A components plant moves boxed parts between its store, machining cells and packing area on hand trolleys. It needs a driverless flat-deck carrier that takes stacked boxes on its back, finds its way without tracks or wires in the floor, and shares the aisles with people on foot. Staff load and unload it.

The plant will run the carriers itself, and its own fitters will repair them. Worn and damaged parts must therefore come out with hand tools, and the battery must be changed between shifts without a hoist.

The floors are dry sealed concrete with door sills and short ramps. The air is dusty, at 5 to 40 °C. The carriers will use the plant's Wi-Fi and its 48 V chargers, and they travel between floors in a small goods lift.

The maker is a sheet-metal and machining shop with two welders. It has €10,000 for tooling for the whole product.

| Need | Target or limit |
|---|---|
| Payload | 200 kg |
| Boxes | 600 × 400 mm footprint; load centre up to 350 mm above the deck and 80 mm off its middle |
| Own mass | 140 kg at most |
| Overall length × width | 1,000 × 650 mm at most |
| Deck height | 400 mm at most |
| Circle swept when turning round | 1,200 mm at most |
| Speed, laden, on the level | 0.8 m/s at least |
| Ramps, laden | 1 in 20, starting and stopping |
| Door sills | 5 mm |
| Stopping at a station | within 10 mm |
| Running time | 8 hours on a charge, 48 V |
| Safety | ISO 3691-4; stop buttons at both ends |
| Battery change | one person, 15 minutes |
| Volume | 200 a year |
| Build cost | €12,000 |

**Design reasoning**

**Load cases**

Gross mass is 320 kg, or 3,140 N. Starting up a 1 in 20 ramp at 0.3 m/s² takes 157 N for the slope, 96 N to accelerate and about 63 N of rolling drag (2%): 316 N. A box 80 mm off the middle reaches 380 mm lengthwise and 280 mm sideways, so the body is 800 × 560 mm.

## Design decisions

**1. Turning round in the aisle: two fixed drive wheels at mid-length.**
Running them against each other turns the carrier about its middle. The rear bumper's corners sweep 2 × √(482² + 204²) = 1,047 mm. One steered wheel at the front, with a fixed axle 300 mm behind the middle, would swing the rounded front corners through 2 × (√(660² + 240²) + 40) = 1,485 mm.

**2. Keeping grip at the foot of a ramp: castors carry the body, springs press the drive wheels down.**
Driving forward, the castors touch the floor 270 mm ahead of the drive axle and 330 mm behind it. At the foot of the ramp the floor drops 270/20 × 330/600 = 7.4 mm below the drive wheels, so rigidly mounted wheels would hang in the air. Standing the body on sprung drive wheels would let the deck sink and pitch with the load.

Each wheel therefore trails on an arm pivoted 120 mm ahead of it, with 10.5 mm of travel each way. The spring sits 240 mm from the pivot and gives 2.1 N/mm × 80 mm × 2 = 336 N at the wheel. The arm's own weight brings that to about 420 N. A nut on the spring rod sets it on scales.

The trade-off is that pull adds 90/120 of itself to the wheel load, and braking takes as much away. The uphill start needs a friction of 0.29. A laden downhill stop at 0.6 m/s² would need 0.46, so on ramps the carrier stops at 0.3 m/s².

**3. Surviving a bottomed wheel: hard buffers and one axle right across.**
If the drive wheels bear the whole laden carrier, one takes up to 1.9 kN. The arm's nose then lands on a polyurethane buffer 70 mm ahead of the pivot, with (1.9 × 120 − 0.21 × 240)/70 = 2.5 kN.

The 30 mm C45 axle sees 1.9 × 92 + 2.5 × 30 = 250 Nm at its 25 mm journal, or 163 MPa; C45 yields above 300 MPa. The journal's shoulder is drawn sharp: it needs a fillet and a fatigue sum. Because the axle runs right across, the two arms' tilting moments meet in it and not in the frame. Each hub holds two 6005 bearings, 52 mm between centres, because the wheel overhangs them.

**4. Speed and torque: a servo motor and hub reducer in line with each wheel.**
A 180 mm wheel at 3,000/30 = 100 rpm runs at 0.94 m/s. The ramp start needs 316/2 × 0.09 = 14.2 Nm a wheel. The motor gives 1.27 × 30 × 0.85 = 32 Nm rated and 59 Nm peak, and the reducer is rated at 90 Nm. Each motor ends 32 mm from the centre line, so the pair fits across the body. A chain from a motor beside the wheel would add a wheel shaft with bearings, and a tension for the fitters to maintain.

**5. Seeing under a flat deck: one laser scanner in a slot.**
A mast would stand where the boxes go. The slot runs round the front and 300 mm back along both sides, with a swept wall behind the scanner, and leaves about 260° of view.

The cost aim rules out a second scanner, so the carrier is blind behind. It turns round to go back, and reverses only at 0.15 m/s behind a foam safety bumper. Turning swings its rear sides through ground that nothing watches; sensors must be added there. The bumper stands 51 mm beyond the isolator's key, the next thing to touch. The scanner's bracket sits on two dowels, so it returns to its heading after service.

**6. Carrying 200 kg over that slot: a steel frame with a lift-off steel shell.**
The load passes from the 6 mm lid through two 40 × 20 mm beams and four posts into rails, outriggers, castor seats and castors. The beams overhang the slot. With the load 80 mm forward and sideways, the front castors carry (2,300 × 330 + 1,962 × 80)/600 = 1,527 N. An uneven floor can put it all on one, over its 150 kg (1,472 N), so stronger castors are needed.

Moulded covers would use up the tooling money and still need a steel deck. Folded and rolled 2 mm sheet needs neither mould nor press tool.

**7. Battery and electrics: battery from the rear, electrics under the lid.**
The 48 V, 20 Ah battery weighs 10.5 kg and slides out on acetal strips. Controller, safety relay, contactors and both boards share one plate. The modules' tops stand at 268.5 mm, and the 70 mm above them for plugs and leads helps to set the 345 mm deck.

The 48 V leads to the drives and converter drop through one grommet, and the 24 V, brake and CAN leads through another. Motor and encoder leads leave the arms near the pivot, where they move least, and are clipped to the frame. Unlike circuits have unlike plugs.

**8. Stopping for people.**
A safety relay reads the scanner, bumper, both encoders and the stop buttons at front and rear. Both buttons are emergency stop switches, which latch; a plain push button at the front would save 23 mm of length but spring back. At a touch on the bumper the relay removes torque and closes the spring brakes at once; otherwise it ramps the drives down first. From full speed the ramp takes 0.94²/(2 × 0.6) = 0.74 m. That leaves 0.26 m of the 1 m protective field for travel during the response time and for the scanner's error; both are still to be worked out.

## Making, at 200 a year

- **Shell:** S235 sheet and plate, laser cut, folded or rolled, with sawn tube for the deck beams, TIG welded, ground flush and powder coated. The deck rim's top edge is milled to R4.
- **Chassis:** laser-cut 6 mm plate, folded for the castor seats, 2 mm bulkheads and sawn 30 × 30 × 2 mm tube, MIG welded in a jig. Threads, dowel holes and the axle bore follow welding, so that distortion can't shift them.
- **Arms:** milled 6061, with the seats of reducer and pivot hub and both stop faces in one set-up. One piece serves both sides.
- **Turned pieces:** hubs, spring seats, spring caps and wheel rings in 6061; axle in C45, ground; bearing spacers in steel.
- **Tyres:** TPU moulded onto the rings, in a small two-part mould.
- **Springs:** cold coiled with closed ends.
- **Scanner bracket:** 12 mm 6061, laser cut, then milled.
- **Electrical plate:** 3 mm 5052, laser cut, with clinched nuts.
- **Battery fittings:** laser-cut and folded steel tray, laser-cut clamp, sawn and milled acetal slides.
- **Boards:** FR4, with soldered headers.
- **Bought:** motors, reducers, drives, castors, scanner, battery, safety and control modules, switches, bearings, buffers and fasteners.

## Assembly and service

1. Weld, machine and coat the chassis. Fit dowels, buffers, axle and collars.
2. Build each arm with hub, reducer, motor and wheel. Slide it on from the side, then fit the spring from above.
3. Fit castors, drives, converter and battery tray.
4. Build the electrical plate on the bench, fit it, then fit the scanner.
5. Lower the shell onto the posts and fit eight M6 screws.
6. Slide in the battery, clamp and plug it, then close hatch and lid.

For a wheel or the scanner, remove lid and hatch, unplug the shell's leads, undo the eight screws and lift the shell off. Slings round the deck beams lift the whole carrier.

## Check against the brief

| Target | Verdict |
|---|---|
| Payload and load centre | Missed by the castors on an uneven floor (decision 6). Stability met by calculation: a forward stop with the load 80 mm forward takes about 420 N off the rear castors, which carry 1,035 N at rest with the load centred |
| Mass, 140 kg | Met: 120 kg, to be confirmed on scales |
| Length × width, 1,000 × 650 mm | Met: 909 × 560 mm, over the bumper and the front emergency stop switch, which stands out 27 mm |
| Deck height, 400 mm | Met: 345 mm |
| Swept circle, 1,200 mm | Met: 1,047 mm |
| Speed, 0.8 m/s | Met: 0.94 m/s |
| Ramp | Grip to be tested; torque and wheel travel suffice |
| 5 mm sill | To be tested; needs a friction of about 0.46 with the load centred, 0.52 with it 80 mm forward |
| Station, 10 mm | To be tested |
| 8 hours | Missed if always driving laden: 960 Wh allows 120 W on average, but the electrics take 58 W and the motors give 63 × 0.94/0.85 = 70 W, before losses. It needs a larger battery, or a lighter duty confirmed by you; then to be tested |
| ISO 3691-4 | Missed: the scanner looks out more than 222 mm above the floor, over the standard's 200 mm test body lying there, and nothing watches the rear sides in a turn (decision 5). Emergency stop switches are at both ends. Scanner and slot must come down until the beam, still clear of the rails' tops at 168 mm, meets that body; the front buttons and the wheel arches' front corners must make way |
| Battery change | To be tested: eight screws and three plugs |
| Volume | To be tested: 200 a year is about four carriers a week for two welders |
| Build cost | Not costed; served by the single scanner, sheet-steel shell and shared arm |
| Tooling, €10,000 | Tyre mould and welding jig still to be quoted |
| Dust, 5 to 40 °C | Not shown: heat in the fanless shell must be worked out, and the hatch's vents need filters |
| Lift, chargers | Open: we need the lift's inside size and the chargers' voltage and plug |

**Weak spots**

- Braking unloads the drive wheels, so a wet ramp is unsafe. The controller therefore takes the ramps, which its map marks, at 0.5 m/s with the 1 m protective field kept and with stops at 0.3 m/s², which need 0.5²/(2 × 0.3) = 0.42 m and a friction of 95/(420 − 71) = 0.27, or 127/(420 − 95) = 0.39 if no rolling drag helps. That grip has to be tested wet; until it is proven, carriers must stay off wet ramps.
- Reversing is slow.
- The shell needs two people to lift.
- More than about 70 kg set down on the empty carrier's front deck edge, 130 mm ahead of where the castors touch the floor, lifts its rear castors: (1,177 − 840) × 270/130 = 700 N. The arms' rear buffers end that lift at 10.5 × 600/270 = 23 mm; tipping right over would take 120 × 270/130 = 249 kg.

The model that follows still has the high scanner. No carrier should be released to you until scanner and slot have come down, sensors watch its rear sides and stronger castors are fitted.

design.py (build123d, millimetres) builds the pieces and their assembly, and ends with product, the parts list, where each made piece names the folder of its shop programs. Its other words: bodies: what moves as one, the first standing still; joins: how the copies of a body hold; joints: a tree, each at 0 in the pose drawn; stops: copies that meet at the end of a range; couples: gears, screws, belts and cables; rolls: how it runs on the floor; springs: their two ends; cables: drawn only; order: each copy with the way it comes from, and how far; show: about six seconds of the product at work; along: threaded on before the wire is fixed; carries: the load of its use; yearly: how many are made in a year; spec: the ratings, loads, sizes and flows of such a product; drives: what moves each axis; tools: tool points with their payload. Part 1 of 3:

FILE: design.py
"""Driverless logistics carrier: 200 kg on a flat deck. The body stands on four castors, with two sprung drive wheels between them."""

from math import cos, radians, sin, sqrt, tan

from build123d import *


# The front is at -x and the left side at -y; the origin lies on the floor between the drive wheels.
LENGTH, WIDTH, HEIGHT = 800, 560, 345
SKIRT, CORNER, DECK_EDGE = 34, 40, 4
SHEET, PLATE, SHEET_BEND = 2, 6, 2
FRONT, REAR, INNER_Y = -LENGTH / 2, LENGTH / 2, WIDTH / 2 - SHEET
DECK_UNDER = HEIGHT - PLATE
SEAM = 0.2  # root gap of the skin's butt weld

# Scanner slot
SLOT_FLOOR, SLOT_CEILING, SLOT_END, SLOT_RADIUS = 222, 315, -100, 22
BROW_END = SLOT_END - SLOT_RADIUS
PROW_X, PROW_Y, PROW_SWEEP = -249, 85, 38
PROW_LAND, WALL_END = 8, -70  # weld land behind the wall and end of its flanges
NOTCH_WIDTH, NOTCH_END = 138, -257

# Lid
LID = (700, 458)
LID_CORNER, LID_GAP = 15, 1
LID_SCREWS = (674, 434)
FINGER_HOLE, FINGER_PITCH = 20, 636
LEDGE_WIDTH, LEDGE_Y = 36, 224

# Front fittings
BUTTON_Y, BUTTON_Z = 177, 176
FRONT_STOP_AT = (-BUTTON_Y, BUTTON_Z)
BUTTON_BEZEL, BUTTON_CAP, BUTTON_THREAD, BUTTON_DEPTH = 46, 30, 40, 38
GAUGE_Z, GAUGE_BEZEL, GAUGE_CUTOUT, GAUGE_DEPTH = 116, (85, 43), (79, 38), 10  # shallow enough to pass the scanner with the shell
GAUGE_WINDOW, GAUGE_LCD = (80, 38), (56, 15)

# Rear wall
HATCH_OPENING, HATCH_LAP, HATCH_HOLE = (192, 206), 22, 6.6
HATCH_SCREWS = [(y, z) for y in (-108, 108) for z in (150, 225)]
VENT, VENT_PITCH, VENT_COUNT, VENT_Z = (60, 5), (80, 12), (2, 6), 180
PANEL_THREAD, PANEL_HOLE = 22, 22.3  # IEC 60947-5-1 mounting hole
ISOLATOR_AT, CHARGE_AT, ANTENNA_AT = (-160, 255), (-160, 190), (-160, 305)
STOP_AT, RELEASE_AT, BUZZER_AT = (160, 300), (160, 190), (215, 190)
REAR_FITTINGS, ISOLATOR_STUDS = [STOP_AT, RELEASE_AT, BUZZER_AT, CHARGE_AT, ANTENNA_AT], 20
CHARGE_BARREL, CAP_STRETCH, STOP_PLATE, KEYWAY = 24, 0.2, 60, (2.4, 8, 9)
FUSE, FUSE_Y, FUSE_Z, FUSE_HOLES, FUSE_STUDS, FUSE_EAR = (84, 24, 22), 52, 278, 70, 30, 6
EDGE, EDGE_MITRE, EDGE_NOSE, EDGE_RAIL, EDGE_PITCH = (520, 100, 80), 35, 15, (440, 10), (120, 60)
EDGE_Z, EDGE_CHAMBERS, EDGE_WALL = SKIRT + EDGE[1] / 2, {-43: 11, 0: 44, 43: 11}, 1.5
EDGE_SOCKET, EDGE_THREAD = (86, 38), 8  # M8 x 1, IEC 61076-2

# Chassis
BASE_TOP, BASE_GAP = SKIRT + PLATE, 1.5
COARSE_HOLE, SETTING_HOLE = 7, 8  # for M6: across a bend or weld, and between shell and chassis
TUBE, TUBE_WALL, TUBE_CORNER, AIR_HOLE = 30, 2, 3, 4
CASTOR_X, CASTOR_Y, CASTOR_HEIGHT = 300, 185, 102
CASTOR_WELL, CASTOR_HOLES = 156, (60, 80)
SEAT_SPAN, SEAT_Y, SEAT_BEND = 164, (105, 240), 8
SEAT_TOP = CASTOR_HEIGHT + PLATE
RAIL_Y, RAIL_UNDER, RAIL_TOP = 115, SEAT_TOP + TUBE, SEAT_TOP + 2 * TUBE
POST_X, CROSS_X, OUTRIGGER_END = (-150, CASTOR_X), (-120, 85), 232
BULKHEAD_LENGTH, BULKHEAD_Y, MOTOR_GAP, AXLE_WINDOW = 345, SEAT_Y[0] - SHEET / 2, 96, 34
BEAM, BEAM_LENGTH, KEY_HOLE = (40, 20), 780, 14
BEAM_UNDER = DECK_UNDER - BEAM[1]
CAP, CAP_PITCH = (66, 40), 46
TAB, TAB_HOLE = (30, 24), 14
PLATE_TAB_X = (-100, 85)
BASE_WINDOW, BASE_WINDOW_X = (230, 96), 238
TUBE_LENGTHS = {
    "rail": 2 * CASTOR_X + TUBE,
    "outrigger": OUTRIGGER_END - SEAT_Y[0],
    "cross member": 2 * RAIL_Y - TUBE,
    "post": BEAM_UNDER - PLATE - RAIL_TOP,
}

# Inside of the shell
SKIRT_TAB, SKIRT_TAB_X, SKIRT_TAB_Z, SKIRT_TAB_HOLE = (34, 36), 235, 46, 19
SKIRT_PIN, SKIRT_GROMMET_HOLE = (14, 30), 18
ARCH_TOP, ARCH_SPAN, ARCH_Y, ARCH_END_DROP, ARCH_SIDE_DROP = 200, 208, 204, 75, 38

# Drive wheel
WHEEL_D, RING_D, WHEEL_WIDTH, WHEEL_FACE = 180, 160, 50, 272
AXLE_Z, TREAD_CROWN, TREAD_EDGE = WHEEL_D / 2, 0.6, 2
WHEEL_PCD, BOLT_COUNT, BOLT_START, WHEEL_COUNTERBORE = 138, 8, 22.5, (11, 8)
RING_Y = WHEEL_FACE - WHEEL_WIDTH
TYRE_GROOVE, TYRE_GROOVE_PITCH, KNURL_WIDTH = (6, 2), 30, 16

# Hub reducer and servo motor
RATIO, MOTOR_RPM, MOTOR_NM, MOTOR_PEAK_NM, EFFICIENCY = 30, 3000, 1.27, 2.32, 0.85
HUB_D, HUB_FLANGE, FLANGE = 120, 152, 10
SPIGOT_D, SPIGOT_LENGTH, FRAME_FLANGE, FRAME_PCD = 80, 34, 112, 96
HUB_BEARING, BEARING_Z = (70, 100, 16), (21, 39)  # 6914
COLLAR_SCREW, COLLAR_ACCESS = (-11, 3, -21), 5  # head of the input collar's screw, and the hole for its key
REDUCER_Y = RING_Y - 2 * FLANGE - 1
MOTOR_Y = REDUCER_Y - SPIGOT_LENGTH
MOTOR_SIDE, MOTOR_PILOT, MOTOR_PCD, MOTOR_FLANGE, MOTOR_SHAFT, MOTOR_KEY = 60, 50, 70, 8, 14, 5  # 60 mm servo flange
STATOR_LENGTH, BRAKE_LENGTH, ENCODER_LENGTH = 85, 30, 20
MOTOR_SOCKETS = {"power": (-76, 17), "brake": (-100, 8), "encoder": (-125, 12)}  # place and thread: M17, M8 and M12 x 1
SOCKET_D, SOCKET_LENGTH = 12, 10  # M12 x 1, IEC 61076-2
ROUND_PLUGS = {17: (21, 45), 12: (15, 32), 8: (11, 28)}  # thread: diameter, length

# Suspension
# Each drive wheel trails on a carrier and travels 10 up and 10 down. Its spring presses it onto the floor with 420 N, set on scales by the nut; the castors bear the rest.
PIVOT_X, ROCK = -120, 5
CARRIER_THICK, CARRIER_BOSS, CARRIER_TOP, CARRIER_ARM, CARRIER_FILLET = 32, 56, 58, 40, 12
CARRIER_NOSE, CARRIER_TAIL, TAIL_TOP = 206, 144, 4
CARRIER_Y = REDUCER_Y - CARRIER_THICK
BUFFER, BUFFER_X = (25, 15), (-190, 75)  # hard polyurethane: the laden vehicle can stand on the front pair
BUFFER_DROP = AXLE_Z - BASE_TOP - BUFFER[1]
TAIL_FACE = (BUFFER_X[1] - PIVOT_X + BUFFER[0] / 2) * sin(radians(ROCK)) - BUFFER_DROP * cos(radians(ROCK))
SPRING_X, SPRING_Y = 120, CARRIER_Y + CARRIER_THICK / 2
SPRING_WIRE, SPRING_D, SPRING_COILS, SPRING_FREE, SPRING_FITTED = 3.5, 44, 11, 162, 82
SPRING_ROD, SPRING_HOLE = (10, 220), 22
PERCH_FLANGE, PERCH_SPIGOT, PERCH_PLAY, SPRING_SEAT_BORE = (46, 4), 5, 0.3, 18  # the seat's bore lets it tilt round the rod
SPRING_Z = AXLE_Z + TAIL_TOP + PERCH_FLANGE[1]
PIVOT_BEARING, PIVOT_RING, PIVOT_SPACER = (25, 47, 12), 32, (25.1, 31, 40)  # 6005-2RS
PIVOT_SEAT, PIVOT_RELIEF = PIVOT_BEARING[1] - 0.02, (42, 2)
PIVOT_HUB_D, PIVOT_HUB_PLAY, PIVOT_FLANGE, PIVOT_PCD = 56, 0.04, (84, 14), 70
PIVOT_LENGTH = PIVOT_SPACER[2] + 2 * PIVOT_BEARING[2]
PIVOT_Y = CARRIER_Y - PIVOT_FLANGE[1]
AXLE_D, AXLE_PLAY, JOURNAL_D, AXLE_THREAD, AXLE_DRILL = 30, 0.05, PIVOT_BEARING[0] - 0.01, 24, 30
AXLE_END = PIVOT_Y + PIVOT_LENGTH - 0.5  # short of the outer bearing, so that the screw clamps the inner rings
AXLE_WASHER, AXLE_COLLAR, AXLE_COLLAR_SCREW = (10.5, 28, 4), (54, 15), (21, 6)
LUG, LUG_Y = (70, 115), RAIL_Y + TUBE / 2
WHEEL_NOTCH, BOSS_NOTCH = (180, 208), (88, 158)

# Castors
CASTOR_PLATE, CASTOR_WHEEL, CASTOR_TREAD, CASTOR_TRAIL = (85, 105, 4), 75, 24, 30
CASTOR_WEB, CASTOR_CORE, CASTOR_AXLE, CASTOR_RACE = 10, 60, 12, 64
TWIN_Y = CASTOR_WEB / 2 + 1 + CASTOR_TREAD / 2

# Laser scanner
SCANNER_X, SCANNER_Z, SCANNER_BASE = -329, 186, (116, 106, 46)
WINDOW_X, WINDOW_D, WINDOW_HEIGHT, SCANNER_CAP = -3, (88, 84), 60, (92, 10)
SCANNER_SCREWS, SCANNER_SOCKETS, SCANNER_SOCKET_Z = (84, 80), (-25, 25), 16
PAD, PAD_X = (46, 244), -292
BRACKET_THICK, BRACKET_BAR, BRACKET_BED = 12, (40, 190), (104, 100)
BRACKET_SCREW_PITCH, BRACKET_DOWEL_PITCH, BRACKET_WINDOW, BRACKET_COUNTERBORE = 136, 168, (56, 56), (10, 6)
DOWEL_D = 6
DOWEL_SEAT, DOWEL_HOLES = DOWEL_D - 0.02, (DOWEL_D + 0.04, DOWEL_D + 0.3)  # one hole locates, the wider one only clocks

# Battery
BATTERY, BATTERY_X, PLINTH, PLINTH_NOSE = (260, 150, 175), 238, (180, 20), 14
TRAY_X, TRAY_WIDTH, TRAY_HEIGHT, TRAY_WALL, TRAY_LIP, TRAY_WINDOW = (113, 395), 182, 33, 27, 13, (190, 76)
LIP_LENGTH, FLARE, FLARE_ANGLE = 80, 24, 15
SLIDE, SLIDE_Y, SLIDE_PITCH, SLIDE_SINK, SLIDE_RAMP = (20, 8), 62, 200, 0.5, (45, 7.5)
BATTERY_Z, BATTERY_END = BASE_TOP + SHEET + SLIDE[1], BATTERY_X + BATTERY[0] / 2
CLAMP, CLAMP_Z, BATTERY_TAB_Y = (188, 24), 98, SEAT_Y[0] - SHEET
CLAMP_PITCH = (110, 2 * (BATTERY_TAB_Y - TAB_HOLE))  # screws in the battery, screws in the tabs
BATTERY_SOCKETS, BATTERY_SOCKET_Z = {"load": (-35, 12, 32), "charge": (35, 14, 22)}, 135  # y and size; neither plug enters the other's socket

# Electrics on the base plate
SERVO, SERVO_X, SERVO_Y, SERVO_HOLES = (130, 84, 36), -205, 50, (116, 64)
SERVO_SOCKETS = {"motor": (-40, 11, 30), "encoder": (-20, 9, 34), "resistor": (0, 13, 20), "supply": (20, 15, 16), "control": (40, 7, 42)}  # x and size; no plug enters another's socket
SERVO_PLUG, SERVO_SOCKET_DEPTH, PLUG_KEY, EAR = 20, 8, 3, 4
CONVERTER, CONVERTER_X, CONVERTER_HOLES = (56, 140, 32), -364, 126
GYRO, GYRO_HOLES = (40, 40, 22), 54
RESISTOR, RESISTOR_HOLES, RESISTOR_X, RESISTOR_Y = (80, 20, 16), 68, -322, 45
CLIP_X, CLIP_BORE, CLIP_OUTSIDE, CLIP_WIDTH, CLIP_TANG, CLIP_REACH = -185, 14, 19, 15, 2, 21  # DIN 3016
CLIP_SEAT = RAIL_UNDER + PLATE

# Electrical plate
PANEL_THICK, PANEL_X, PANEL_Y, PANEL_NOSE = 3, (-210, 100), 154, (-114, 93)
PANEL_TOP, KEY_NOTCH = RAIL_TOP + PANEL_THICK, (12, 26)
GROMMETS, GROMMET_HOLE, GROMMET_BORE = {"power": (-58, 15), "signal": (-58, 65)}, 32, 25
CONTACTORS, CONTACTOR, CONTACTOR_HOLES, CONTACTOR_STUDS = [(-58, -78), (-58, -32)], (38, 52), 50, 18
PRECHARGE_AT = (-44, -143)
BOARD, BOARD_HOLES, STANDOFF = (110, 100, 1.6), (100, 90), 10
POWER_BOARD_AT, INTERFACE_BOARD_AT = (40, -82), (40, 82)
BOARD_Z = RAIL_TOP + STANDOFF
XH_POLES, VH_POLES = (2, 3, 4, 6, 7, 8, 9, 13, 14, 15, 16), (2, 3)
CONNECTORS = {
    "XT90": (21, 10.5, 30), "XT90F": (21, 10.5, 30), "XT60": (15.6, 8.2, 24), "XT30": (10.2, 5.2, 20),
    **{f"VH{n}": (4 * n, 8.5, 16) for n in VH_POLES}, **{f"XH{n}": (2.5 * n + 2.4, 5.8, 10) for n in XH_POLES},
}
POWER_PINS = {"XT90": (11, 6, 2), "XT90F": (11, 6, 2), "XT60": (7.2, 4.5, 2), "XT30": (5, 1.8, 2), **{f"VH{n}": (3.96, 1.7, n) for n in VH_POLES}}  # pitch, hole, poles
# Unlike circuits have unlike plugs
POWER_SOCKETS = {  # kind, x, y, angle
    "battery": ("XT90", 44, -19, 90), "contactors": ("XT90F", -42, -5, 90), "left drive": ("XT60", -20, 42, 0),
    "right drive": ("XT60", 10, 42, 0), "converter": ("VH3", -20, -44, 0), "gauge": ("XH3", 8, -44, 0),
}
INTERFACE_SOCKETS = {
    "supply": ("XT30", -47, -32, 90), "controller": ("XH4", -47, -16, 90), "scanner": ("XH9", -47, 7, 90), "radio": ("XH2", -47, 28, 90),
    "relay outputs": ("XH14", -23, -43, 0), "relay inputs": ("XH15", 21, -43, 0), "front buttons": ("XH8", -31, 43, 0), "rear wall": ("XH16", 21, 43, 0),
    "left brake": ("VH2", 47, -22, 90), "right brake": ("VH2", 47, 0, 90), "slices": ("XH13", -2, -14, 90), "contactors": ("XH7", -2, 20, 90),
    "left drive": ("XH6", -17, -6, 90), "right drive": ("XH6", -17, 18, 90),
}

# Controller and its neighbours, on an EN 60715 top-hat rail
DIN_WIDTH, DIN_HEIGHT, DIN_HAT, DIN_LENGTH, DIN_X, DIN_HOLES = 35, 7.5, 27, 186, -155, 150
MODULE_DEPTH, MODULE_HEIGHT, MODULE_HOOK = 100, 90, 4
END_STOP, RADIO, SAFETY_RELAY, SLICE, BUS_MODULE, COMPUTER = 10, 18, 45, 13, 25, 38
DIN_Z = PANEL_TOP + DIN_HEIGHT
RADIO_Y = -(SAFETY_RELAY + 3 * SLICE + BUS_MODULE + COMPUTER) / 2
RELAY_Y = RADIO_Y + (RADIO + SAFETY_RELAY) / 2
SLICE_Y = [RELAY_Y + SAFETY_RELAY / 2 + SLICE * (k + 0.5) for k in range(3)]
BUS_Y = SLICE_Y[-1] + (SLICE + BUS_MODULE) / 2
COMPUTER_Y = BUS_Y + (BUS_MODULE + COMPUTER) / 2
END_STOP_Y = (RADIO_Y - (RADIO + END_STOP) / 2, COMPUTER_Y + (COMPUTER + END_STOP) / 2)
RJ45, RJ45_DEPTH, RJ45_PROUD = (11.8, 8.2), 13, 14  # IEC 60603-7
LAN_X, LAN_Y, BUS_LAN_X, TERMINAL = (-20, 0, 20), -7, 22, (62, 10, 14)
DSUB_X, DSUB, DSUB_POSTS, DSUB_RECESS = -10, (17, 8.4, 6), 25, (33, 16, 2)  # DE-9
FLAP_X, FLAP_SEAM = -39, 0.8  # label flap of bus module and slices
COMPUTER_PANEL, COMPUTER_SEAM = 30, 0.5  # the socket panel lies between two side plates
RELAY_ROWS, SPEED_SOCKET = (-38, -28, 28, 38), (10, 30)

# Fasteners; every screw in a tapped hole gets medium threadlocker
CLEAR = {3: 3.4, 4: 4.5, 5: 5.5, 6: 6.6, 8: 9, 10: 11}
CAP_HEAD = {4: (7, 3), 5: (8.5, 4), 6: (10, 5), 8: (13, 6), 10: (16, 8)}  # ISO 4762: diameter, key
BUTTON_HEAD = {4: (7.6, 2.2, 2.5), 5: (9.5, 2.75, 3)}  # ISO 7380: diameter, height, key
SUNK_HEAD = {5: (11.2, 3), 6: (13.44, 4)}  # ISO 10642: diameter, key
HEXAGON = {8: (13, 6.8, 9.2), 10: (16, 8.4, 11.4)}  # ISO 7040: across flats, height of the hexagon, whole height
CLINCH = {4: (5.4, 7.9), 5: (6.4, 8.7)}  # shank, body
STANDOFF_D, WASHER = 4.2, (6.4, 12, 1.6)
LEAD_IN = 0.5
PLUG_GRIP = 0.04

UP = (Align.CENTER, Align.CENTER, Align.MIN)
DOWN = (Align.CENTER, Align.CENTER, Align.MAX)


def grid(pitch_x, pitch_y, x=0, y=0):
    """The corners of a rectangle about (x, y), or the ends of a line if one pitch is 0."""
    return [(x + dx, y + dy) for dx in sorted({-pitch_x / 2, pitch_x / 2}) for dy in sorted({-pitch_y / 2, pitch_y / 2})]


def circle(pcd, count, start):
    angles = [radians(start + 360 * k / count) for k in range(count)]
    return [(pcd / 2 * cos(a), pcd / 2 * sin(a)) for a in angles]


CASTORS = grid(2 * CASTOR_X, 2 * CASTOR_Y)
POSTS = [(x, y) for x in POST_X for y in (-RAIL_Y, RAIL_Y)]
POST_SCREWS = [p for x, y in POSTS for p in grid(CAP_PITCH, 0, x, y)]
BUFFERS = [(x, y) for y in (-SPRING_Y, SPRING_Y) for x in BUFFER_X]
SKIRT_TABS = [(x, y, 90 if y < 0 else -90) for x, y in grid(2 * SKIRT_TAB_X, 2 * INNER_Y)]
SKIRT_PINS = grid(2 * SKIRT_TAB_X, 2 * (INNER_Y - SKIRT_TAB_HOLE))
PLATE_TABS = [(x, side * (RAIL_Y + TUBE / 2), side * 90) for x in PLATE_TAB_X for side in (-1, 1)]
CLIP_TABS = [(CLIP_X, side * (RAIL_Y - TUBE / 2), -side * 90) for side in (-1, 1)]
PANEL_SCREWS, CLIP_SCREWS = ([(x + TAB_HOLE * cos(radians(a)), y + TAB_HOLE * sin(radians(a))) for x, y, a in tabs] for tabs in (PLATE_TABS, CLIP_TABS))
SERVO_SCREWS = [p for y in (-SERVO_Y, SERVO_Y) for p in grid(*SERVO_HOLES, SERVO_X, y)]
RESISTORS = grid(0, 2 * RESISTOR_Y, RESISTOR_X)
UNIT_SCREWS = SERVO_SCREWS + grid(0, CONVERTER_HOLES, CONVERTER_X) + grid(GYRO_HOLES, 0) + [p for at in RESISTORS for p in grid(0, RESISTOR_HOLES, *at)]
FUSES = grid(2 * FUSE_Y, 0, 0, FUSE_Z)
FUSE_SCREWS = [p for at in FUSES for p in grid(FUSE_HOLES, 0, *at)]
EDGE_SCREWS = grid(*EDGE_PITCH)
SPRINGS = grid(0, 2 * SPRING_Y, SPRING_X)
SLIDE_SCREWS = grid(SLIDE_PITCH, 2 * SLIDE_Y, BATTERY_X)
CLAMP_SCREWS = [p for pitch in CLAMP_PITCH for p in grid(pitch, 0, 0, CLAMP_Z)]
DIN_SCREWS = grid(0, DIN_HOLES, DIN_X)
CONTACTOR_SCREWS = [p for at in CONTACTORS for p in grid(CONTACTOR_HOLES, 0, *at)]
PRECHARGE_SCREWS = grid(RESISTOR_HOLES, 0, *PRECHARGE_AT)
PLATE_NUTS = DIN_SCREWS + CONTACTOR_SCREWS + PRECHARGE_SCREWS
STANDOFFS = grid(*BOARD_HOLES, *POWER_BOARD_AT) + grid(*BOARD_HOLES, *INTERFACE_BOARD_AT)
WHEEL_BOLTS, FRAME_BOLTS, MOTOR_BOLTS = circle(WHEEL_PCD, BOLT_COUNT, BOLT_START), circle(FRAME_PCD, BOLT_COUNT, BOLT_START), circle(MOTOR_PCD, 4, 45)
PIVOT_BOLTS = circle(PIVOT_PCD, 4, 45)
COLLAR_KEYS = [(COLLAR_SCREW[0], COLLAR_SCREW[2]), (-COLLAR_SCREW[0], -CARRIER_THICK - COLLAR_SCREW[2])]  # in the right carrier and in the left one


def half_section(*points):
    """The (radius, z) outline of a round piece."""
    with BuildSketch(Plane.XZ) as section:
        Polygon(*points, align=None)
    return section.sketch


def ring_section(bore, outside, z0, z1):
    return half_section((bore / 2, z0), (outside / 2, z0), (outside / 2, z1), (bore / 2, z1))


def bent_section(plane, points, thickness, radius):
    """The section of bent sheet whose middle runs through the points."""
    with BuildSketch(plane) as section:
        with BuildLine():
            FilletPolyline(*points, radius=radius + thickness / 2)
        trace(line_width=thickness)
    return section.sketch


def hexagon(across_flats, z):
    with BuildSketch(Plane.XY.offset(z)) as section:
        RegularPolygon(across_flats / 2, 6, major_radius=False)
    return section.sketch


def keyed_section(width, length, at=(0, 0, 0)):
    """A plug's nose or its socket, with one corner cut off so that it goes in one way only."""
    with BuildSketch(Plane(at)) as section:
        Rectangle(width, length)
        chamfer(section.vertices().group_by(Axis.Y)[-1].sort_by(Axis.X)[-1], PLUG_KEY)
    return section.sketch


def tube_section(width, height):
    with BuildSketch(Plane.YZ) as section:
        RectangleRounded(width, height, TUBE_CORNER)
        RectangleRounded(width - 2 * TUBE_WALL, height - 2 * TUBE_WALL, TUBE_CORNER - TUBE_WALL, mode=Mode.SUBTRACT)
    return section.sketch


# Shell


def skin_section(z):
    with BuildSketch(Plane.XY.offset(z)) as section:
        RectangleRounded(LENGTH, WIDTH, CORNER)
        RectangleRounded(LENGTH - 2 * SHEET, WIDTH - 2 * SHEET, CORNER - SHEET, mode=Mode.SUBTRACT)
        with Locations((REAR, 0)):
            Rectangle(4 * SHEET, SEAM, mode=Mode.SUBTRACT)
    return section.sketch


def make_skin():
    with BuildPart() as skin:
        extrude(skin_section(SKIRT), amount=DECK_UNDER - SKIRT)
        with BuildSketch(Plane.XZ):
            with Locations((SLOT_END, SLOT_FLOOR)):
                RectangleRounded(LENGTH, SLOT_CEILING - SLOT_FLOOR, SLOT_RADIUS, align=(Align.MAX, Align.MIN))
            with Locations((BROW_END, SLOT_FLOOR)):
                Rectangle(LENGTH, HEIGHT, align=(Align.MAX, Align.MIN))
        extrude(amount=WIDTH, both=True, mode=Mode.SUBTRACT)
        with BuildSketch(Plane.YZ.offset(FRONT)):
            with Locations((BUTTON_Y, BUTTON_Z)):
                Circle(BUTTON_THREAD / 2 + 0.2)
            with Locations(FRONT_STOP_AT):
                Circle(PANEL_HOLE / 2)
            with Locations((0, GAUGE_Z)):
                Rectangle(*GAUGE_CUTOUT)
        extrude(amount=SHEET, mode=Mode.SUBTRACT)
        with BuildSketch(Plane.YZ.offset(REAR)):  # hatch opening and rear fittings
            with Locations((0, SKIRT)):
                RectangleRounded(HATCH_OPENING[0], 2 * HATCH_OPENING[1], 6)
            with Locations(*HATCH_SCREWS):
                Circle(CLINCH[5][0] / 2)
            with Locations(ISOLATOR_AT, *REAR_FITTINGS):
                Circle(PANEL_HOLE / 2)
            with Locations(*FUSE_SCREWS):
                Circle(CLEAR[4] / 2)
        extrude(amount=-SHEET, mode=Mode.SUBTRACT)
    return skin.part


def make_brow():
    """The band above the slot: a strip of its own, butt welded to the skin and ground flush"""
    with BuildPart() as brow:
        extrude(skin_section(SLOT_CEILING), amount=DECK_UNDER - SLOT_CEILING)
        split(bisect_by=Plane.YZ.offset(BROW_END), keep=Keep.BOTTOM)
    return brow.part


def slot_outline():
    """Floor and ceiling of the slot: the inside of the skin, back to just behind the swept wall."""
    with BuildSketch() as outline:
        RectangleRounded(LENGTH - 2 * SHEET, WIDTH - 2 * SHEET, CORNER - SHEET)
        side = [(PROW_X + PROW_LAND, PROW_Y - 5), (WALL_END - 20, INNER_Y - 12), (WALL_END, INNER_Y - 12), (WALL_END, WIDTH), (FRONT, WIDTH)]
        Polygon(*side, *[(x, -y) for x, y in reversed(side)], align=None, mode=Mode.INTERSECT)
    return outline.sketch


def make_slot_floor():
    with BuildPart() as floor:
        extrude(slot_outline(), amount=SHEET, dir=(0, 0, 1))
        with Locations((NOTCH_END, 0, 0)):
            Box(LENGTH, NOTCH_WIDTH, SHEET, align=(Align.MAX, Align.CENTER, Align.MIN), mode=Mode.SUBTRACT)
    return floor.part


def make_slot_ceiling():
    with BuildPart() as ceiling:
        extrude(slot_outline(), amount=SHEET, dir=(0, 0, 1))
    return ceiling.part


def make_slot_wall():
    flange_y = INNER_Y - SHEET / 2
    side = [(PROW_X, PROW_Y), (PROW_X + (flange_y - PROW_Y) * tan(radians(PROW_SWEEP)), flange_y), (WALL_END - 4, flange_y)]
    with BuildPart() as wall:
        extrude(bent_section(Plane.XY, [(x, -y) for x, y in reversed(side)] + side, SHEET, SHEET_BEND), amount=SLOT_CEILING - SLOT_FLOOR, dir=(0, 0, 1))
    return wall.part


def make_deck_rim():
    with BuildPart() as rim:
        with BuildSketch():
            RectangleRounded(LENGTH, WIDTH, CORNER)
        extrude(amount=PLATE)
        fillet(rim.edges().group_by(Axis.Z)[-1], DECK_EDGE)
        with BuildSketch():
            RectangleRounded(LID[0] + 2 * LID_GAP, LID[1] + 2 * LID_GAP, LID_CORNER + LID_GAP)
        extrude(amount=PLATE, mode=Mode.SUBTRACT)
    return rim.part


def make_lid():
    with BuildPart() as lid:
        with BuildSketch():
            RectangleRounded(*LID, LID_CORNER)
            with Locations(*grid(FINGER_PITCH, 0)):
                Circle(FINGER_HOLE / 2, mode=Mode.SUBTRACT)
        extrude(amount=PLATE)
        with Locations(Plane.XY.offset(PLATE)), Locations(*grid(*LID_SCREWS)):
            CounterSinkHole(CLEAR[6] / 2, SUNK_HEAD[6][0] / 2, counter_sink_angle=90)
    return lid.part


def make_deck_ledge():
    """Carries the lid's long edge"""
    with BuildPart() as ledge:
        with BuildSketch():
            RectangleRounded(LID[0], LEDGE_WIDTH, 3)
        extrude(amount=PLATE)
        with Locations(*grid(LID_SCREWS[0], 0, 0, LID_SCREWS[1] / 2 - LEDGE_Y)):
            Hole(6 / 2)
    return ledge.part


def make_deck_beam():
    """Overhangs the slot; the wide holes let the post screws in"""
    screws = [p for x in POST_X for p in grid(CAP_PITCH, 0, x)]
    with BuildPart() as beam:
        extrude(tube_section(*BEAM), amount=BEAM_LENGTH / 2, both=True)
        with Locations(*screws):
            Hole(SETTING_HOLE / 2)
            Cylinder(KEY_HOLE / 2, BEAM[1], align=UP, mode=Mode.SUBTRACT)
    return beam.part


def make_tab():
    """Weld-on lug with an M6 thread"""
    with BuildPart() as tab:
        with BuildSketch():
            Rectangle(TAB[1], TAB[0], align=(Align.MIN, Align.CENTER))
            fillet(vertices().group_by(Axis.X)[-1], 6)
        extrude(amount=PLATE)
        with Locations((TAB_HOLE, 0)):
            Hole(6 / 2)
    return tab.part


def make_skirt_tab():
    """Its grommet slides down a pin of the chassis: that steadies the skirt and leaves its height free"""
    with BuildPart() as tab:
        with BuildSketch():
            Rectangle(*SKIRT_TAB, align=(Align.MIN, Align.CENTER))
            fillet(vertices().group_by(Axis.X)[-1], 14)
        extrude(amount=SHEET)
        with Locations((SKIRT_TAB_HOLE, 0)):
            Hole(SKIRT_GROMMET_HOLE / 2)
    return tab.part


def make_wheel_arch():
    """Keeps what the tyre throws up out of the shell; y = 0 is its inner side, z = 0 its top"""
    x, middle, bend, width = (ARCH_SPAN - SHEET) / 2, SHEET / 2, SHEET + SHEET_BEND, INNER_Y - ARCH_Y
    with BuildPart() as arch:
        extrude(bent_section(Plane.XZ.offset(-width), [(-x, -ARCH_END_DROP), (-x, -middle), (x, -middle), (x, -ARCH_END_DROP)], SHEET, SHEET_BEND), amount=width - 2 * bend, dir=(0, -1, 0))
        extrude(bent_section(Plane.YZ, [(middle, -ARCH_SIDE_DROP), (middle, -middle), (width, -middle)], SHEET, SHEET_BEND), amount=ARCH_SPAN / 2 - bend - SHEET, both=True)
    return arch.part


def make_hatch():
    """Vented battery hatch; it carries the safety edge, which comes off with it"""
    with BuildPart() as hatch:
        with BuildSketch():
            RectangleRounded(HATCH_OPENING[0] + 2 * HATCH_LAP + 4, HATCH_OPENING[1] + HATCH_LAP, 6, align=(Align.CENTER, Align.MIN))
            with Locations(*[(y, z - SKIRT) for y, z in HATCH_SCREWS]):
                Circle(HATCH_HOLE / 2, mode=Mode.SUBTRACT)
            with Locations((0, VENT_Z - SKIRT)), GridLocations(*VENT_PITCH, *VENT_COUNT):
                SlotOverall(*VENT, mode=Mode.SUBTRACT)
            with Locations((0, EDGE_Z - SKIRT)):
                with Locations(*EDGE_SCREWS):
                    Circle(CLEAR[5] / 2, mode=Mode.SUBTRACT)
                with Locations(EDGE_SOCKET):
                    Circle(EDGE_THREAD / 2 + 1, mode=Mode.SUBTRACT)
        extrude(amount=SHEET)
    return hatch.part


# Chassis


def make_base_plate():
    inset = SHEET + BASE_GAP
    with BuildPart() as base:
        with BuildSketch():
            RectangleRounded(LENGTH - 2 * inset, WIDTH - 2 * inset, CORNER - inset)
            for width, y in (WHEEL_NOTCH, BOSS_NOTCH):
                with Locations(*grid(0, 2 * y + 200)):
                    RectangleRounded(width, 200, 6, mode=Mode.SUBTRACT)
            with Locations((BASE_WINDOW_X, 0)):
                RectangleRounded(*BASE_WINDOW, 12, mode=Mode.SUBTRACT)
            with Locations(*CASTORS):
                Circle(CASTOR_WELL / 2, mode=Mode.SUBTRACT)
        extrude(amount=PLATE)
        for points, d in ((UNIT_SCREWS, 4), (SLIDE_SCREWS, 5), (BUFFERS + SKIRT_PINS, 6), (SPRINGS, SPRING_ROD[0])):
            with Locations(*points):
                Hole(d / 2)
    return base.part


def make_bulkhead():
    """Web between base plate and rail, ahead of each motor and behind it; it walls the electrics off from wheel and castors. One piece serves all four places, so each has the axle's hole."""
    with BuildPart() as bulkhead:
        with BuildSketch():
            with Locations((-MOTOR_GAP / 2, 0)):
                Rectangle(BULKHEAD_LENGTH, RAIL_UNDER - BASE_TOP, align=(Align.MAX, Align.MIN))
            fillet(vertices().group_by(Axis.Y)[-1], 6)
            with Locations((PIVOT_X, AXLE_Z - BASE_TOP)):
                Circle(AXLE_WINDOW / 2, mode=Mode.SUBTRACT)
        extrude(amount=SHEET)
    return bulkhead.part


def lug_outline():
    with BuildSketch() as outline:
        with Locations((0, BASE_TOP - AXLE_Z)):
            Rectangle(*LUG, align=(Align.CENTER, Align.MIN))
        fillet(vertices().group_by(Axis.Y)[-1], 6)
    return outline.sketch


def make_axle_lug():
    """Stands on the base plate and laps the rail's side; the pair is bored in line."""
    with BuildPart() as lug:
        extrude(lug_outline(), amount=PLATE)
        Hole(AXLE_D / 2)
    return lug.part


def make_castor_seat():
    x, z = (SEAT_SPAN + PLATE) / 2, CASTOR_HEIGHT - BASE_TOP + PLATE / 2
    with BuildPart() as seat:
        extrude(bent_section(Plane.XZ, [(-x, 0), (-x, z), (x, z), (x, 0)], PLATE, SEAT_BEND), amount=(SEAT_Y[1] - SEAT_Y[0]) / 2, both=True)
        with Locations(*grid(*CASTOR_HOLES, 0, CASTOR_Y - sum(SEAT_Y) / 2)):
            Hole(CLEAR[8] / 2)
    return seat.part


def square_tube(name, vented=False):
    with BuildPart() as tube:
        extrude(tube_section(TUBE, TUBE), amount=TUBE_LENGTHS[name] / 2, both=True)
        if vented:
            Cylinder(AIR_HOLE / 2, TUBE, align=DOWN, mode=Mode.SUBTRACT)
    return tube.part


def make_rail():
    return square_tube("rail")


def make_outrigger():
    return square_tube("outrigger")


def make_cross_member():
    return square_tube("cross member", vented=True)


def make_post():
    return square_tube("post")


def make_post_cap():
    with BuildPart() as cap:
        with BuildSketch():
            RectangleRounded(*CAP, 5)
            Circle(AIR_HOLE, mode=Mode.SUBTRACT)
        extrude(amount=PLATE)
        with Locations(*grid(CAP_PITCH, 0)):
            Hole(6 / 2)
    return cap.part


def make_scanner_pad():
    with BuildPart() as pad:
        with BuildSketch():
            RectangleRounded(*PAD, 4)
        extrude(amount=PLATE)
        with Locations(*grid(0, BRACKET_SCREW_PITCH)):
            Hole(6 / 2)
        with Locations(*grid(0, BRACKET_DOWEL_PITCH)):
            Hole(DOWEL_SEAT / 2)
    return pad.part


def bracket_outline():
    with BuildSketch() as outline:
        Rectangle(*BRACKET_BED)
        with Locations((BRACKET_BED[0] / 2, 0)):
            Rectangle(*BRACKET_BAR, align=(Align.MAX, Align.CENTER))
        fillet(outline.vertices(), 9)
        RectangleRounded(*BRACKET_WINDOW, 9, mode=Mode.SUBTRACT)
    return outline.sketch


def make_scanner_bracket():
    with BuildPart() as bracket:
        extrude(bracket_outline(), amount=BRACKET_THICK)
        with Locations(Plane.XY.rotated((180, 0, 0))), Locations(*grid(*SCANNER_SCREWS)):
            CounterBoreHole(CLEAR[5] / 2, BRACKET_COUNTERBORE[0] / 2, BRACKET_COUNTERBORE[1])
        with Locations(*grid(0, BRACKET_SCREW_PITCH, PAD_X - SCANNER_X)):
            Hole(CLEAR[6] / 2)
        for point, d in zip(grid(0, BRACKET_DOWEL_PITCH, PAD_X - SCANNER_X), DOWEL_HOLES):
            with Locations(point):
                Hole(d / 2)
    return bracket.part


# Suspension


def carrier_outline():
    """x runs forward from the wheel's axis: tail with the spring on top and its stop face below, reducer boss, pivot, and the nose, whose stop face is sloped to land flat on its buffer."""
    pivot, stop = -PIVOT_X, -BUFFER_X[0]
    nose_face = [(x, (x - pivot) * tan(radians(ROCK)) - BUFFER_DROP / cos(radians(ROCK))) for x in (stop - 15, CARRIER_NOSE)]
    with BuildSketch() as outline:
        Circle(CARRIER_BOSS)
        Polygon((-CARRIER_TAIL, TAIL_FACE), (0, TAIL_FACE), (0, -CARRIER_ARM), (pivot + 35, -CARRIER_ARM), *nose_face, (CARRIER_NOSE, 0), (pivot + 35, CARRIER_ARM),
                (pivot - 40, CARRIER_ARM), (36, CARRIER_TOP), (-28, CARRIER_TOP), (-84, TAIL_TOP), (-CARRIER_TAIL, TAIL_TOP), align=None)
        offset(amount=CARRIER_FILLET, kind=Kind.INTERSECTION)
        offset(amount=-CARRIER_FILLET)
    return outline.sketch


def make_carrier():
    """The wheel's trailing arm. One piece serves both sides, so it has a key hole for either reducer."""
    with BuildPart() as carrier:
        extrude(carrier_outline(), amount=-CARRIER_THICK)
        for x, d, bolts in ((0, SPIGOT_D, FRAME_BOLTS), (-PIVOT_X, PIVOT_HUB_D, PIVOT_BOLTS)):
            with Locations((x, 0)):
                Hole(d / 2)
                with Locations(*bolts):
                    Hole(CLEAR[6] / 2)
            chamfer(carrier.edges().filter_by(GeomType.CIRCLE).filter_by(lambda e: abs(e.radius - d / 2) < 0.01 and abs(e.arc_center.X - x) < 0.01), LEAD_IN)
        with Locations(*[Location((x, 0, z), (-90, 0, 0)) for x, z in COLLAR_KEYS]):
            Cylinder(COLLAR_ACCESS / 2, CARRIER_TOP, align=UP, mode=Mode.SUBTRACT)
        with Locations(Location((-SPRING_X, 0, -CARRIER_THICK / 2), (-90, 0, 0))):
            Hole(SPRING_HOLE / 2)
    return carrier.part


def perch_outline():
    """Flange and spigot that take one end of the spring, from the flange's back at z = 0."""
    r, thick, spigot = PERCH_FLANGE[0] / 2, PERCH_FLANGE[1], (SPRING_D - 2 * SPRING_WIRE - PERCH_PLAY) / 2
    return [(r, 0), (r, thick), (spigot, thick), (spigot, thick + PERCH_SPIGOT - 1), (spigot - 1, thick + PERCH_SPIGOT)]


def make_spring_seat():
    """Its pilot sits in the carrier's tail."""
    bore, pilot = SPRING_SEAT_BORE / 2, (SPRING_HOLE - PERCH_PLAY) / 2
    with BuildPart() as seat:
        revolve(half_section((bore, -PERCH_SPIGOT), (pilot - LEAD_IN, -PERCH_SPIGOT), (pilot, LEAD_IN - PERCH_SPIGOT), (pilot, 0), *perch_outline(), (bore, PERCH_FLANGE[1] + PERCH_SPIGOT)))
    return seat.part


def make_spring_cap():
    bore = CLEAR[SPRING_ROD[0]] / 2
    with BuildPart() as cap:
        revolve(half_section((bore, 0), *perch_outline(), (bore, PERCH_FLANGE[1] + PERCH_SPIGOT)))
    return cap.part


def make_spring():
    """2.1 N/mm, with closed ends; at twice the wheel's lever from the pivot."""
    with BuildPart() as spring:
        revolve(ring_section(SPRING_D - 2 * SPRING_WIRE, SPRING_D, 0, SPRING_FITTED))
    return spring.part


def make_pivot_hub():
    """Spreads the two bearings wider than the carrier, for the wheel's overhang; z = 0 is the flange's inner face."""
    seat, relief, bore, spigot, flange = PIVOT_SEAT / 2, PIVOT_RELIEF[0] / 2, PIVOT_RING / 2, (PIVOT_HUB_D - PIVOT_HUB_PLAY) / 2, PIVOT_FLANGE[0] / 2
    width = PIVOT_BEARING[2]
    pocket = [(bore, width + PIVOT_RELIEF[1]), (relief, width + PIVOT_RELIEF[1]), (relief, width), (seat, width), (seat, LEAD_IN), (seat + LEAD_IN, 0)]
    with BuildPart() as hub:
        revolve(half_section(*pocket, (flange, 0), (flange, PIVOT_FLANGE[1]), (spigot, PIVOT_FLANGE[1]), (spigot, PIVOT_LENGTH - 1), (spigot - 1, PIVOT_LENGTH),
                             *[(r, PIVOT_LENGTH - z) for r, z in reversed(pocket)]))
        with Locations(*PIVOT_BOLTS):
            Hole(6 / 2)
    return hub.part


def make_pivot_axle():
    """Runs right across, so that the two carriers' tilting moments meet in it and not in the frame."""
    r, journal, point = (AXLE_D - AXLE_PLAY) / 2, JOURNAL_D / 2, 4.25 / tan(radians(59))
    end = [(r, PIVOT_Y - LEAD_IN), (r - LEAD_IN, PIVOT_Y), (journal, PIVOT_Y), (journal, AXLE_END - 1), (journal - 1, AXLE_END), (5, AXLE_END),
           (5, AXLE_END - AXLE_THREAD), (4.25, AXLE_END - AXLE_THREAD), (4.25, AXLE_END - AXLE_DRILL), (0, AXLE_END - AXLE_DRILL - point)]
    with BuildPart() as axle:
        revolve(half_section(*[(x, -z) for x, z in reversed(end)], *end))
    return axle.part


def make_pivot_spacer():
    with BuildPart() as spacer:
        revolve(ring_section(*PIVOT_SPACER[:2], 0, PIVOT_SPACER[2]))
        chamfer(spacer.edges().filter_by(GeomType.CIRCLE).group_by(SortBy.RADIUS)[0], LEAD_IN)
    return spacer.part


def make_axle_collar():
    """Bought slit collar; a pair of them holds the axle between its lugs, whatever their distance."""
    outside, width = AXLE_COLLAR
    with BuildPart() as collar:
        revolve(ring_section(AXLE_D - AXLE_PLAY, outside, 0, width))
        Box(outside, 1.5, width, align=(Align.MIN, Align.CENTER, Align.MIN), mode=Mode.SUBTRACT)
        with Locations(Location((*AXLE_COLLAR_SCREW, width / 2), (-90, 0, 0))):
            Cylinder(5.25, outside, align=UP, mode=Mode.SUBTRACT)
            Cylinder(CLEAR[6] / 2, AXLE_COLLAR_SCREW[1], align=DOWN, mode=Mode.SUBTRACT)
            Hole(6 / 2)
    return collar.part


def make_buffer():
    with BuildPart() as buffer:
        Cylinder(BUFFER[0] / 2, BUFFER[1], align=UP)
        Cylinder(6 / 2, PLATE, align=DOWN)
    return buffer.part


def make_skirt_pin():
    r, height = SKIRT_PIN[0] / 2, SKIRT_PIN[1]
    with BuildPart() as pin:
        revolve(half_section((0, -PLATE), (3, -PLATE), (3, 0), (r, 0), (r, height / 2), (2, height), (0, height)))
        extrude(hexagon(17, 0), amount=3)
    return pin.part


# Drive wheel


def tyre_keys():
    """The section of the two grooves that hold the tyre sideways, about the wheel's middle"""
    with BuildSketch(Plane.XZ) as keys:
        with Locations(*grid(0, TYRE_GROOVE_PITCH, RING_D / 2)):
            Rectangle(TYRE_GROOVE[1], TYRE_GROOVE[0], align=(Align.MAX, Align.CENTER))
    return keys.sketch


def make_wheel_ring():
    """The land between the grooves has a coarse knurl, which carries the tyre's torque"""
    bore, r, top = HUB_D / 2, RING_D / 2, WHEEL_WIDTH
    with BuildPart() as ring:
        revolve(half_section((bore + 1, 0), (r, 0), (r, top), (bore + 1, top), (bore, top - 1), (bore, 1)))
        revolve(Pos(0, 0, top / 2) * tyre_keys(), mode=Mode.SUBTRACT)
        with Locations(Plane.XY.offset(top)), Locations(*WHEEL_BOLTS):
            CounterBoreHole(CLEAR[6] / 2, WHEEL_COUNTERBORE[0] / 2, WHEEL_COUNTERBORE[1])
    return ring.part


def make_tyre():
    r, half = WHEEL_D / 2, WHEEL_WIDTH / 2
    with BuildPart() as tyre:
        with BuildSketch(Plane.XZ):
            Polygon((RING_D / 2, -half), (r - TREAD_CROWN, -half), (r, 0), (r - TREAD_CROWN, half), (RING_D / 2, half), align=None)
            fillet(vertices().group_by(Axis.X)[1], TREAD_EDGE)
        revolve()
        revolve(tyre_keys())
    return tyre.part


# Bought hub reducer; z = 0 is the face that bears on the carrier


def make_reducer_frame():
    spindle, spigot, end = HUB_BEARING[0] / 2, SPIGOT_D / 2 - 0.02, -SPIGOT_LENGTH
    with BuildPart() as frame:
        revolve(half_section((MOTOR_PILOT / 2 + 0.02, end), (spigot - LEAD_IN, end), (spigot, end + LEAD_IN), (spigot, 0), (FRAME_FLANGE / 2, 0), (FRAME_FLANGE / 2, FLANGE),
                             (spindle + 3, FLANGE), (spindle + 3, BEARING_Z[0]), (spindle, BEARING_Z[0]), (spindle, 63), (8.05, 63), (8.05, 8), (17, 8), (17, end + 4), (MOTOR_PILOT / 2 + 0.02, end + 4)))
        with Locations(*FRAME_BOLTS):
            Cylinder(6 / 2, FLANGE, align=UP, mode=Mode.SUBTRACT)
        with Locations(Plane.XY.offset(end)), Locations(*MOTOR_BOLTS):
            Cylinder(5 / 2, 12, align=UP, mode=Mode.SUBTRACT)
        with Locations(Location(COLLAR_SCREW, (-90, 0, 0))):
            Cylinder(COLLAR_ACCESS / 2, SPIGOT_D, align=UP, mode=Mode.SUBTRACT)
    return frame.part


def make_reducer_sun():
    """Input shaft: its slit collar clamps the keyed motor shaft."""
    with BuildPart() as sun:
        revolve(half_section((MOTOR_SHAFT / 2, -28), (15, -28), (15, 7.5), (8, 7.5), (8, 64), (0, 64), (0, -2), (MOTOR_SHAFT / 2, -2)))
        with Locations((MOTOR_SHAFT / 2, 0, -28)):
            Box(4.6, MOTOR_KEY, 26, align=UP, mode=Mode.SUBTRACT)
        with Locations((COLLAR_SCREW[0], 0, -28)):
            Box(12, 1.5, 20, align=UP, mode=Mode.SUBTRACT)
        with Locations(Location(COLLAR_SCREW, (-90, 0, 0))):
            Cylinder(3.7, 15, align=UP, mode=Mode.SUBTRACT)
            Cylinder(CLEAR[4] / 2, COLLAR_SCREW[1], align=DOWN, mode=Mode.SUBTRACT)
            Hole(4 / 2)
    return sun.part


def make_reducer_hub():
    seat, r, back = HUB_BEARING[1] / 2, HUB_D / 2 - 0.02, FLANGE + 1
    end = BEARING_Z[1] + HUB_BEARING[2]
    with BuildPart() as hub:
        revolve(half_section((seat, back), (HUB_FLANGE / 2, back), (HUB_FLANGE / 2, back + FLANGE), (r, back + FLANGE), (r, 68), (r - 1, 69), (46, 69), (45, 70), (0, 70), (0, 65), (seat - 3, 65), (seat - 3, end), (seat, end)))
        with Locations(*WHEEL_BOLTS):
            Hole(6 / 2)
    return hub.part


def bearing_ring(bore, outside, groove):
    """One ring of a hub bearing, with its half of the raceway at that diameter; the balls are left out"""
    with BuildPart() as ring:
        revolve(ring_section(bore, outside, 0, HUB_BEARING[2]))
        with Locations((0, 0, HUB_BEARING[2] / 2)):
            Torus(groove / 2, 4.4, mode=Mode.SUBTRACT)
    return ring.part


def make_bearing_inner():
    return bearing_ring(HUB_BEARING[0], sum(HUB_BEARING[:2]) / 2 - 0.1, sum(HUB_BEARING[:2]) / 2)


def make_bearing_outer():
    return bearing_ring(sum(HUB_BEARING[:2]) / 2 + 0.1, HUB_BEARING[1], sum(HUB_BEARING[:2]) / 2)


def make_lip_seal():
    shaft, seat = HUB_BEARING[0] / 2 + 3, HUB_BEARING[1] / 2
    with BuildPart() as seal:
        revolve(half_section((shaft + 1, 0), (seat, 0), (seat, 7), (seat - 2, 7), (seat - 2, 2), (shaft + 3, 2), (shaft + 2, 6), (shaft + 0.05, 6), (shaft + 0.05, 4)))
    return seal.part


# Bought servo motor; z = 0 is its flange face


def motor_section(z):
    with BuildSketch(Plane.XY.offset(z)) as section:
        Rectangle(MOTOR_SIDE, MOTOR_SIDE)
        with Locations(*grid(MOTOR_SIDE, MOTOR_SIDE)):
            RectangleRounded(22, 22, 5, mode=Mode.SUBTRACT)
    return section.sketch


def motor_socket(name):
    with BuildSketch(Plane.YZ.offset(MOTOR_SIDE / 2)) as section:
        with Locations((0, MOTOR_SOCKETS[name][0])):
            Circle(MOTOR_SOCKETS[name][1] / 2)
    return section.sketch


def make_motor_stator():
    with BuildPart() as stator:
        with BuildSketch():
            RectangleRounded(MOTOR_SIDE, MOTOR_SIDE, 5)
            with Locations(*MOTOR_BOLTS):
                Circle(CLEAR[5] / 2, mode=Mode.SUBTRACT)
        extrude(amount=-MOTOR_FLANGE)
        extrude(motor_section(-MOTOR_FLANGE), amount=MOTOR_FLANGE - STATOR_LENGTH)
        Cylinder(MOTOR_PILOT / 2 - 0.01, 3, align=UP)
        extrude(motor_socket("power"), amount=SOCKET_LENGTH)
        revolve(half_section((0, 3), (7.55, 3), (7.55, -14.5), (16.5, -14.5), (16.5, -72.5), (5.05, -72.5), (5.05, -STATOR_LENGTH), (0, -STATOR_LENGTH)), mode=Mode.SUBTRACT)
    return stator.part


def make_motor_brake():
    with BuildPart() as brake:
        extrude(motor_section(-STATOR_LENGTH), amount=-BRAKE_LENGTH)
        extrude(motor_socket("brake"), amount=SOCKET_LENGTH)
        revolve(half_section((0, -85), (22, -85), (22, -92), (5.5, -92), (5.5, -115), (0, -115)), mode=Mode.SUBTRACT)
    return brake.part


def make_motor_encoder():
    start = -STATOR_LENGTH - BRAKE_LENGTH
    with BuildPart() as encoder:
        extrude(motor_section(start), amount=-ENCODER_LENGTH)
        extrude(motor_socket("encoder"), amount=SOCKET_LENGTH)
        with Locations((0, 0, start)):
            Cylinder(22, ENCODER_LENGTH - 5, align=DOWN, mode=Mode.SUBTRACT)
    return encoder.part


def make_motor_rotor():
    """Keyed shaft, magnet drum, brake disc and code disc."""
    r = MOTOR_SHAFT / 2
    with BuildPart() as rotor:
        revolve(half_section((0, 30), (r - 1, 30), (r, 29), (r, 4), (7.5, 4), (7.5, -15), (16, -15), (16, -72), (5, -72), (5, -87), (20, -87), (20, -91), (5, -91), (5, -122), (18, -122), (18, -124), (0, -124)))
        with Locations((r - 0.5, 0, 8)):
            Box(MOTOR_KEY, MOTOR_KEY, 20, align=UP)
    return rotor.part

# Bought castor; z = 0 is the top of its plate


def make_castor_plate():
    with BuildPart() as plate:
        with BuildSketch():
            RectangleRounded(*CASTOR_PLATE[:2], 8)
            with Locations(*grid(*CASTOR_HOLES)):
                Circle(CLEAR[8] / 2, mode=Mode.SUBTRACT)
        extrude(amount=-CASTOR_PLATE[2])
        revolve(half_section((0, -4), (24, -4), (24, -8), (27, -11), (24, -14), (24, -16), (0, -16)))
    return plate.part


def make_castor_fork():
    axle = (CASTOR_TRAIL, CASTOR_WHEEL / 2 - CASTOR_HEIGHT)
    r = CASTOR_RACE / 2
    with BuildPart() as fork:
        revolve(half_section((24.05, -5), (r + 3, -5), (r + 3, -17), (r - 2, -22), (0, -22), (0, -16.5), (24.05, -16.5), (24.05, -14), (27.05, -11), (24.05, -8)))
        with BuildSketch(Plane.XZ):
            Polygon((-26, -21), (axle[0] - 11, axle[1] - 10), (axle[0] + 14, axle[1]), (28, -21), align=None)
            with Locations(axle):
                Circle(15)
        extrude(amount=CASTOR_WEB / 2, both=True)
        with Locations(Location((axle[0], 0, axle[1]), (90, 0, 0))):
            Cylinder(CASTOR_AXLE / 2, 2 * TWIN_Y + CASTOR_TREAD)
            with Locations((0, 0, TWIN_Y + CASTOR_TREAD / 2 - 1.5), (0, 0, 1.5 - TWIN_Y - CASTOR_TREAD / 2)):
                Cylinder(10, 3)
    return fork.part


def make_castor_wheel():
    half, bore = CASTOR_TREAD / 2, CASTOR_AXLE / 2 + 0.04
    side = [(bore, half - 3.5), (14, half - 3.5), (16, half - 7), (24, half - 7), (26, half), (CASTOR_CORE / 2, half)]
    with BuildPart() as wheel:
        revolve(half_section(*[(r, -z) for r, z in side], *reversed(side)))
    return wheel.part


def make_castor_tread():
    with BuildPart() as tread:
        revolve(ring_section(CASTOR_CORE, CASTOR_WHEEL, -CASTOR_TREAD / 2, CASTOR_TREAD / 2))
        fillet(tread.edges().filter_by(GeomType.CIRCLE).group_by(SortBy.RADIUS)[-1], 3)
    return tread.part


# Bought laser scanner


def make_scanner_base():
    with BuildPart() as base:
        with BuildSketch():
            RectangleRounded(*SCANNER_BASE[:2], 10)
        extrude(amount=SCANNER_BASE[2])
        fillet(base.edges().group_by(Axis.Z)[-1], 5)
        with Locations(*grid(*SCANNER_SCREWS)):
            Cylinder(5 / 2, 10, align=UP, mode=Mode.SUBTRACT)
        with BuildSketch(Plane.YZ.offset(SCANNER_BASE[0] / 2)):  # supply and network sockets
            with Locations(*[(y, SCANNER_SOCKET_Z) for y in SCANNER_SOCKETS]):
                Circle(SOCKET_D / 2)
        extrude(amount=SOCKET_LENGTH)
    return base.part


def make_scanner_window():
    low, high = WINDOW_D[0] / 2, WINDOW_D[1] / 2
    with BuildPart() as window:
        revolve(half_section((low - 2, 0), (low, 0), (high, WINDOW_HEIGHT), (high - 2, WINDOW_HEIGHT)))
    return window.part


def make_scanner_head():
    """Range finder under the window, with its two lenses."""
    with BuildPart() as head:
        Cylinder(34, WINDOW_HEIGHT - 4, align=UP)
        with Locations(*[Location((-34, y, 34), (0, 90, 0)) for y in (-12, 12)]):
            Cylinder(9, 14, mode=Mode.SUBTRACT)
    return head.part


def make_scanner_cap():
    with BuildPart() as cap:
        with BuildSketch():
            RectangleRounded(SCANNER_CAP[0], SCANNER_CAP[0], 12)
        extrude(amount=SCANNER_CAP[1])
        fillet(cap.edges().filter_by(Plane.XY), 3)
    return cap.part


# Bought panel fittings; z = 0 is the outside of the skin


def make_button_body():
    r, cap, barrel = BUTTON_BEZEL / 2, BUTTON_CAP / 2 + 0.1, BUTTON_THREAD / 2
    with BuildPart() as body:
        with BuildSketch(Plane.XZ):
            with BuildLine():
                Polyline((cap + 1, 3.5), (cap, 3.5), (cap, -6), (0, -6), (0, -BUTTON_DEPTH), (13, -BUTTON_DEPTH), (13, -16), (barrel, -16), (barrel, 0), (r, 0), (r, 1))
                ThreePointArc((r, 1), (r - 3, 2.8), (cap + 1, 3.5))
            make_face()
        revolve()
    return body.part


def make_button_cap():
    with BuildPart() as cap:
        revolve(ring_section(0, BUTTON_CAP, -6, 4))
        fillet(cap.edges().group_by(Axis.Z)[-1], 1)
    return cap.part


def thin_nut(d, across_flats, height):
    corner = across_flats / sqrt(3)
    with BuildPart() as nut:
        extrude(hexagon(across_flats, 0), amount=height)
        revolve(half_section((d / 2, 0), (across_flats / 2 - 0.2, 0), (corner + 0.2, height / 8), (corner + 0.2, height * 7 / 8), (across_flats / 2 - 0.2, height), (d / 2, height)), mode=Mode.INTERSECT)
    return nut.part


def make_button_nut():
    return thin_nut(BUTTON_THREAD, 46, 5)


def make_panel_nut():
    return thin_nut(PANEL_THREAD, 27, 5)


def make_gauge_case():
    """Snaps into the skin with a sprung arm along each short side; their ramps let it be prised out from the front."""
    x, depth = GAUGE_CUTOUT[0] / 2 - 0.2, GAUGE_DEPTH
    with BuildPart() as case:
        with BuildSketch():
            RectangleRounded(*GAUGE_BEZEL, 2)
        extrude(amount=3)
        with Locations((0, 0, 2)):
            Box(*GAUGE_WINDOW, 1, align=UP, mode=Mode.SUBTRACT)
        Box(2 * x - 8, GAUGE_CUTOUT[1] - 0.4, depth, align=DOWN)
        with BuildSketch(Plane.XY.offset(-0.5)):  # arms
            Polygon((x - 5, -16), (x, -16), (x, 12), (x - 1.2, 12), (x - 1.2, -13), (x - 5, -13), align=None)
            mirror(about=Plane.YZ)
        extrude(amount=0.5 - depth)
        with BuildSketch(Plane.XZ.offset(-12)):  # barbs
            Polygon((x, -7), (x + 0.8, -SHEET - 0.6), (x, 0.2 - SHEET), align=None)
            mirror(about=Plane.YZ)
        extrude(amount=12)
    return case.part


def make_gauge_face():
    with BuildPart() as face:
        with BuildSketch():
            Rectangle(*GAUGE_WINDOW)
            Rectangle(*GAUGE_LCD, mode=Mode.SUBTRACT)
        extrude(amount=1)
    return face.part


def make_gauge_display():
    with BuildPart() as display:
        Box(*GAUGE_LCD, 0.8, align=UP)
    return display.part


def panel_fitting(depth, *head):
    """A 22 mm fitting of the front or rear wall: threaded barrel, terminal block, and the head's outline from the wall outward."""
    r = PANEL_THREAD / 2
    with BuildPart() as fitting:
        revolve(half_section((0, -depth), (r - 2, -depth), (r - 2, -14), (r, -14), (r, 0), *head))
    return fitting.part


def make_stop_body():
    """With its yellow backing plate, ISO 13850."""
    return panel_fitting(40, (STOP_PLATE / 2, 0), (STOP_PLATE / 2, 1), (15, 1), (15, 8), (9, 12), (9, 16), (0, 16))


def make_stop_mushroom():
    with BuildPart() as mushroom:
        Cylinder(20, 11, align=UP)
        fillet(mushroom.edges().group_by(Axis.Z)[-1], 7)
    return mushroom.part


def make_buzzer():
    return panel_fitting(34, (14.5, 0), (14.5, 8), (12, 11), (3, 11), (3, 4), (0, 4))


def make_charge_socket():
    return panel_fitting(26, (15, 0), (15, 3), (CHARGE_BARREL / 2, 3), (CHARGE_BARREL / 2, 12), (9, 12), (9, 1), (0, 1))
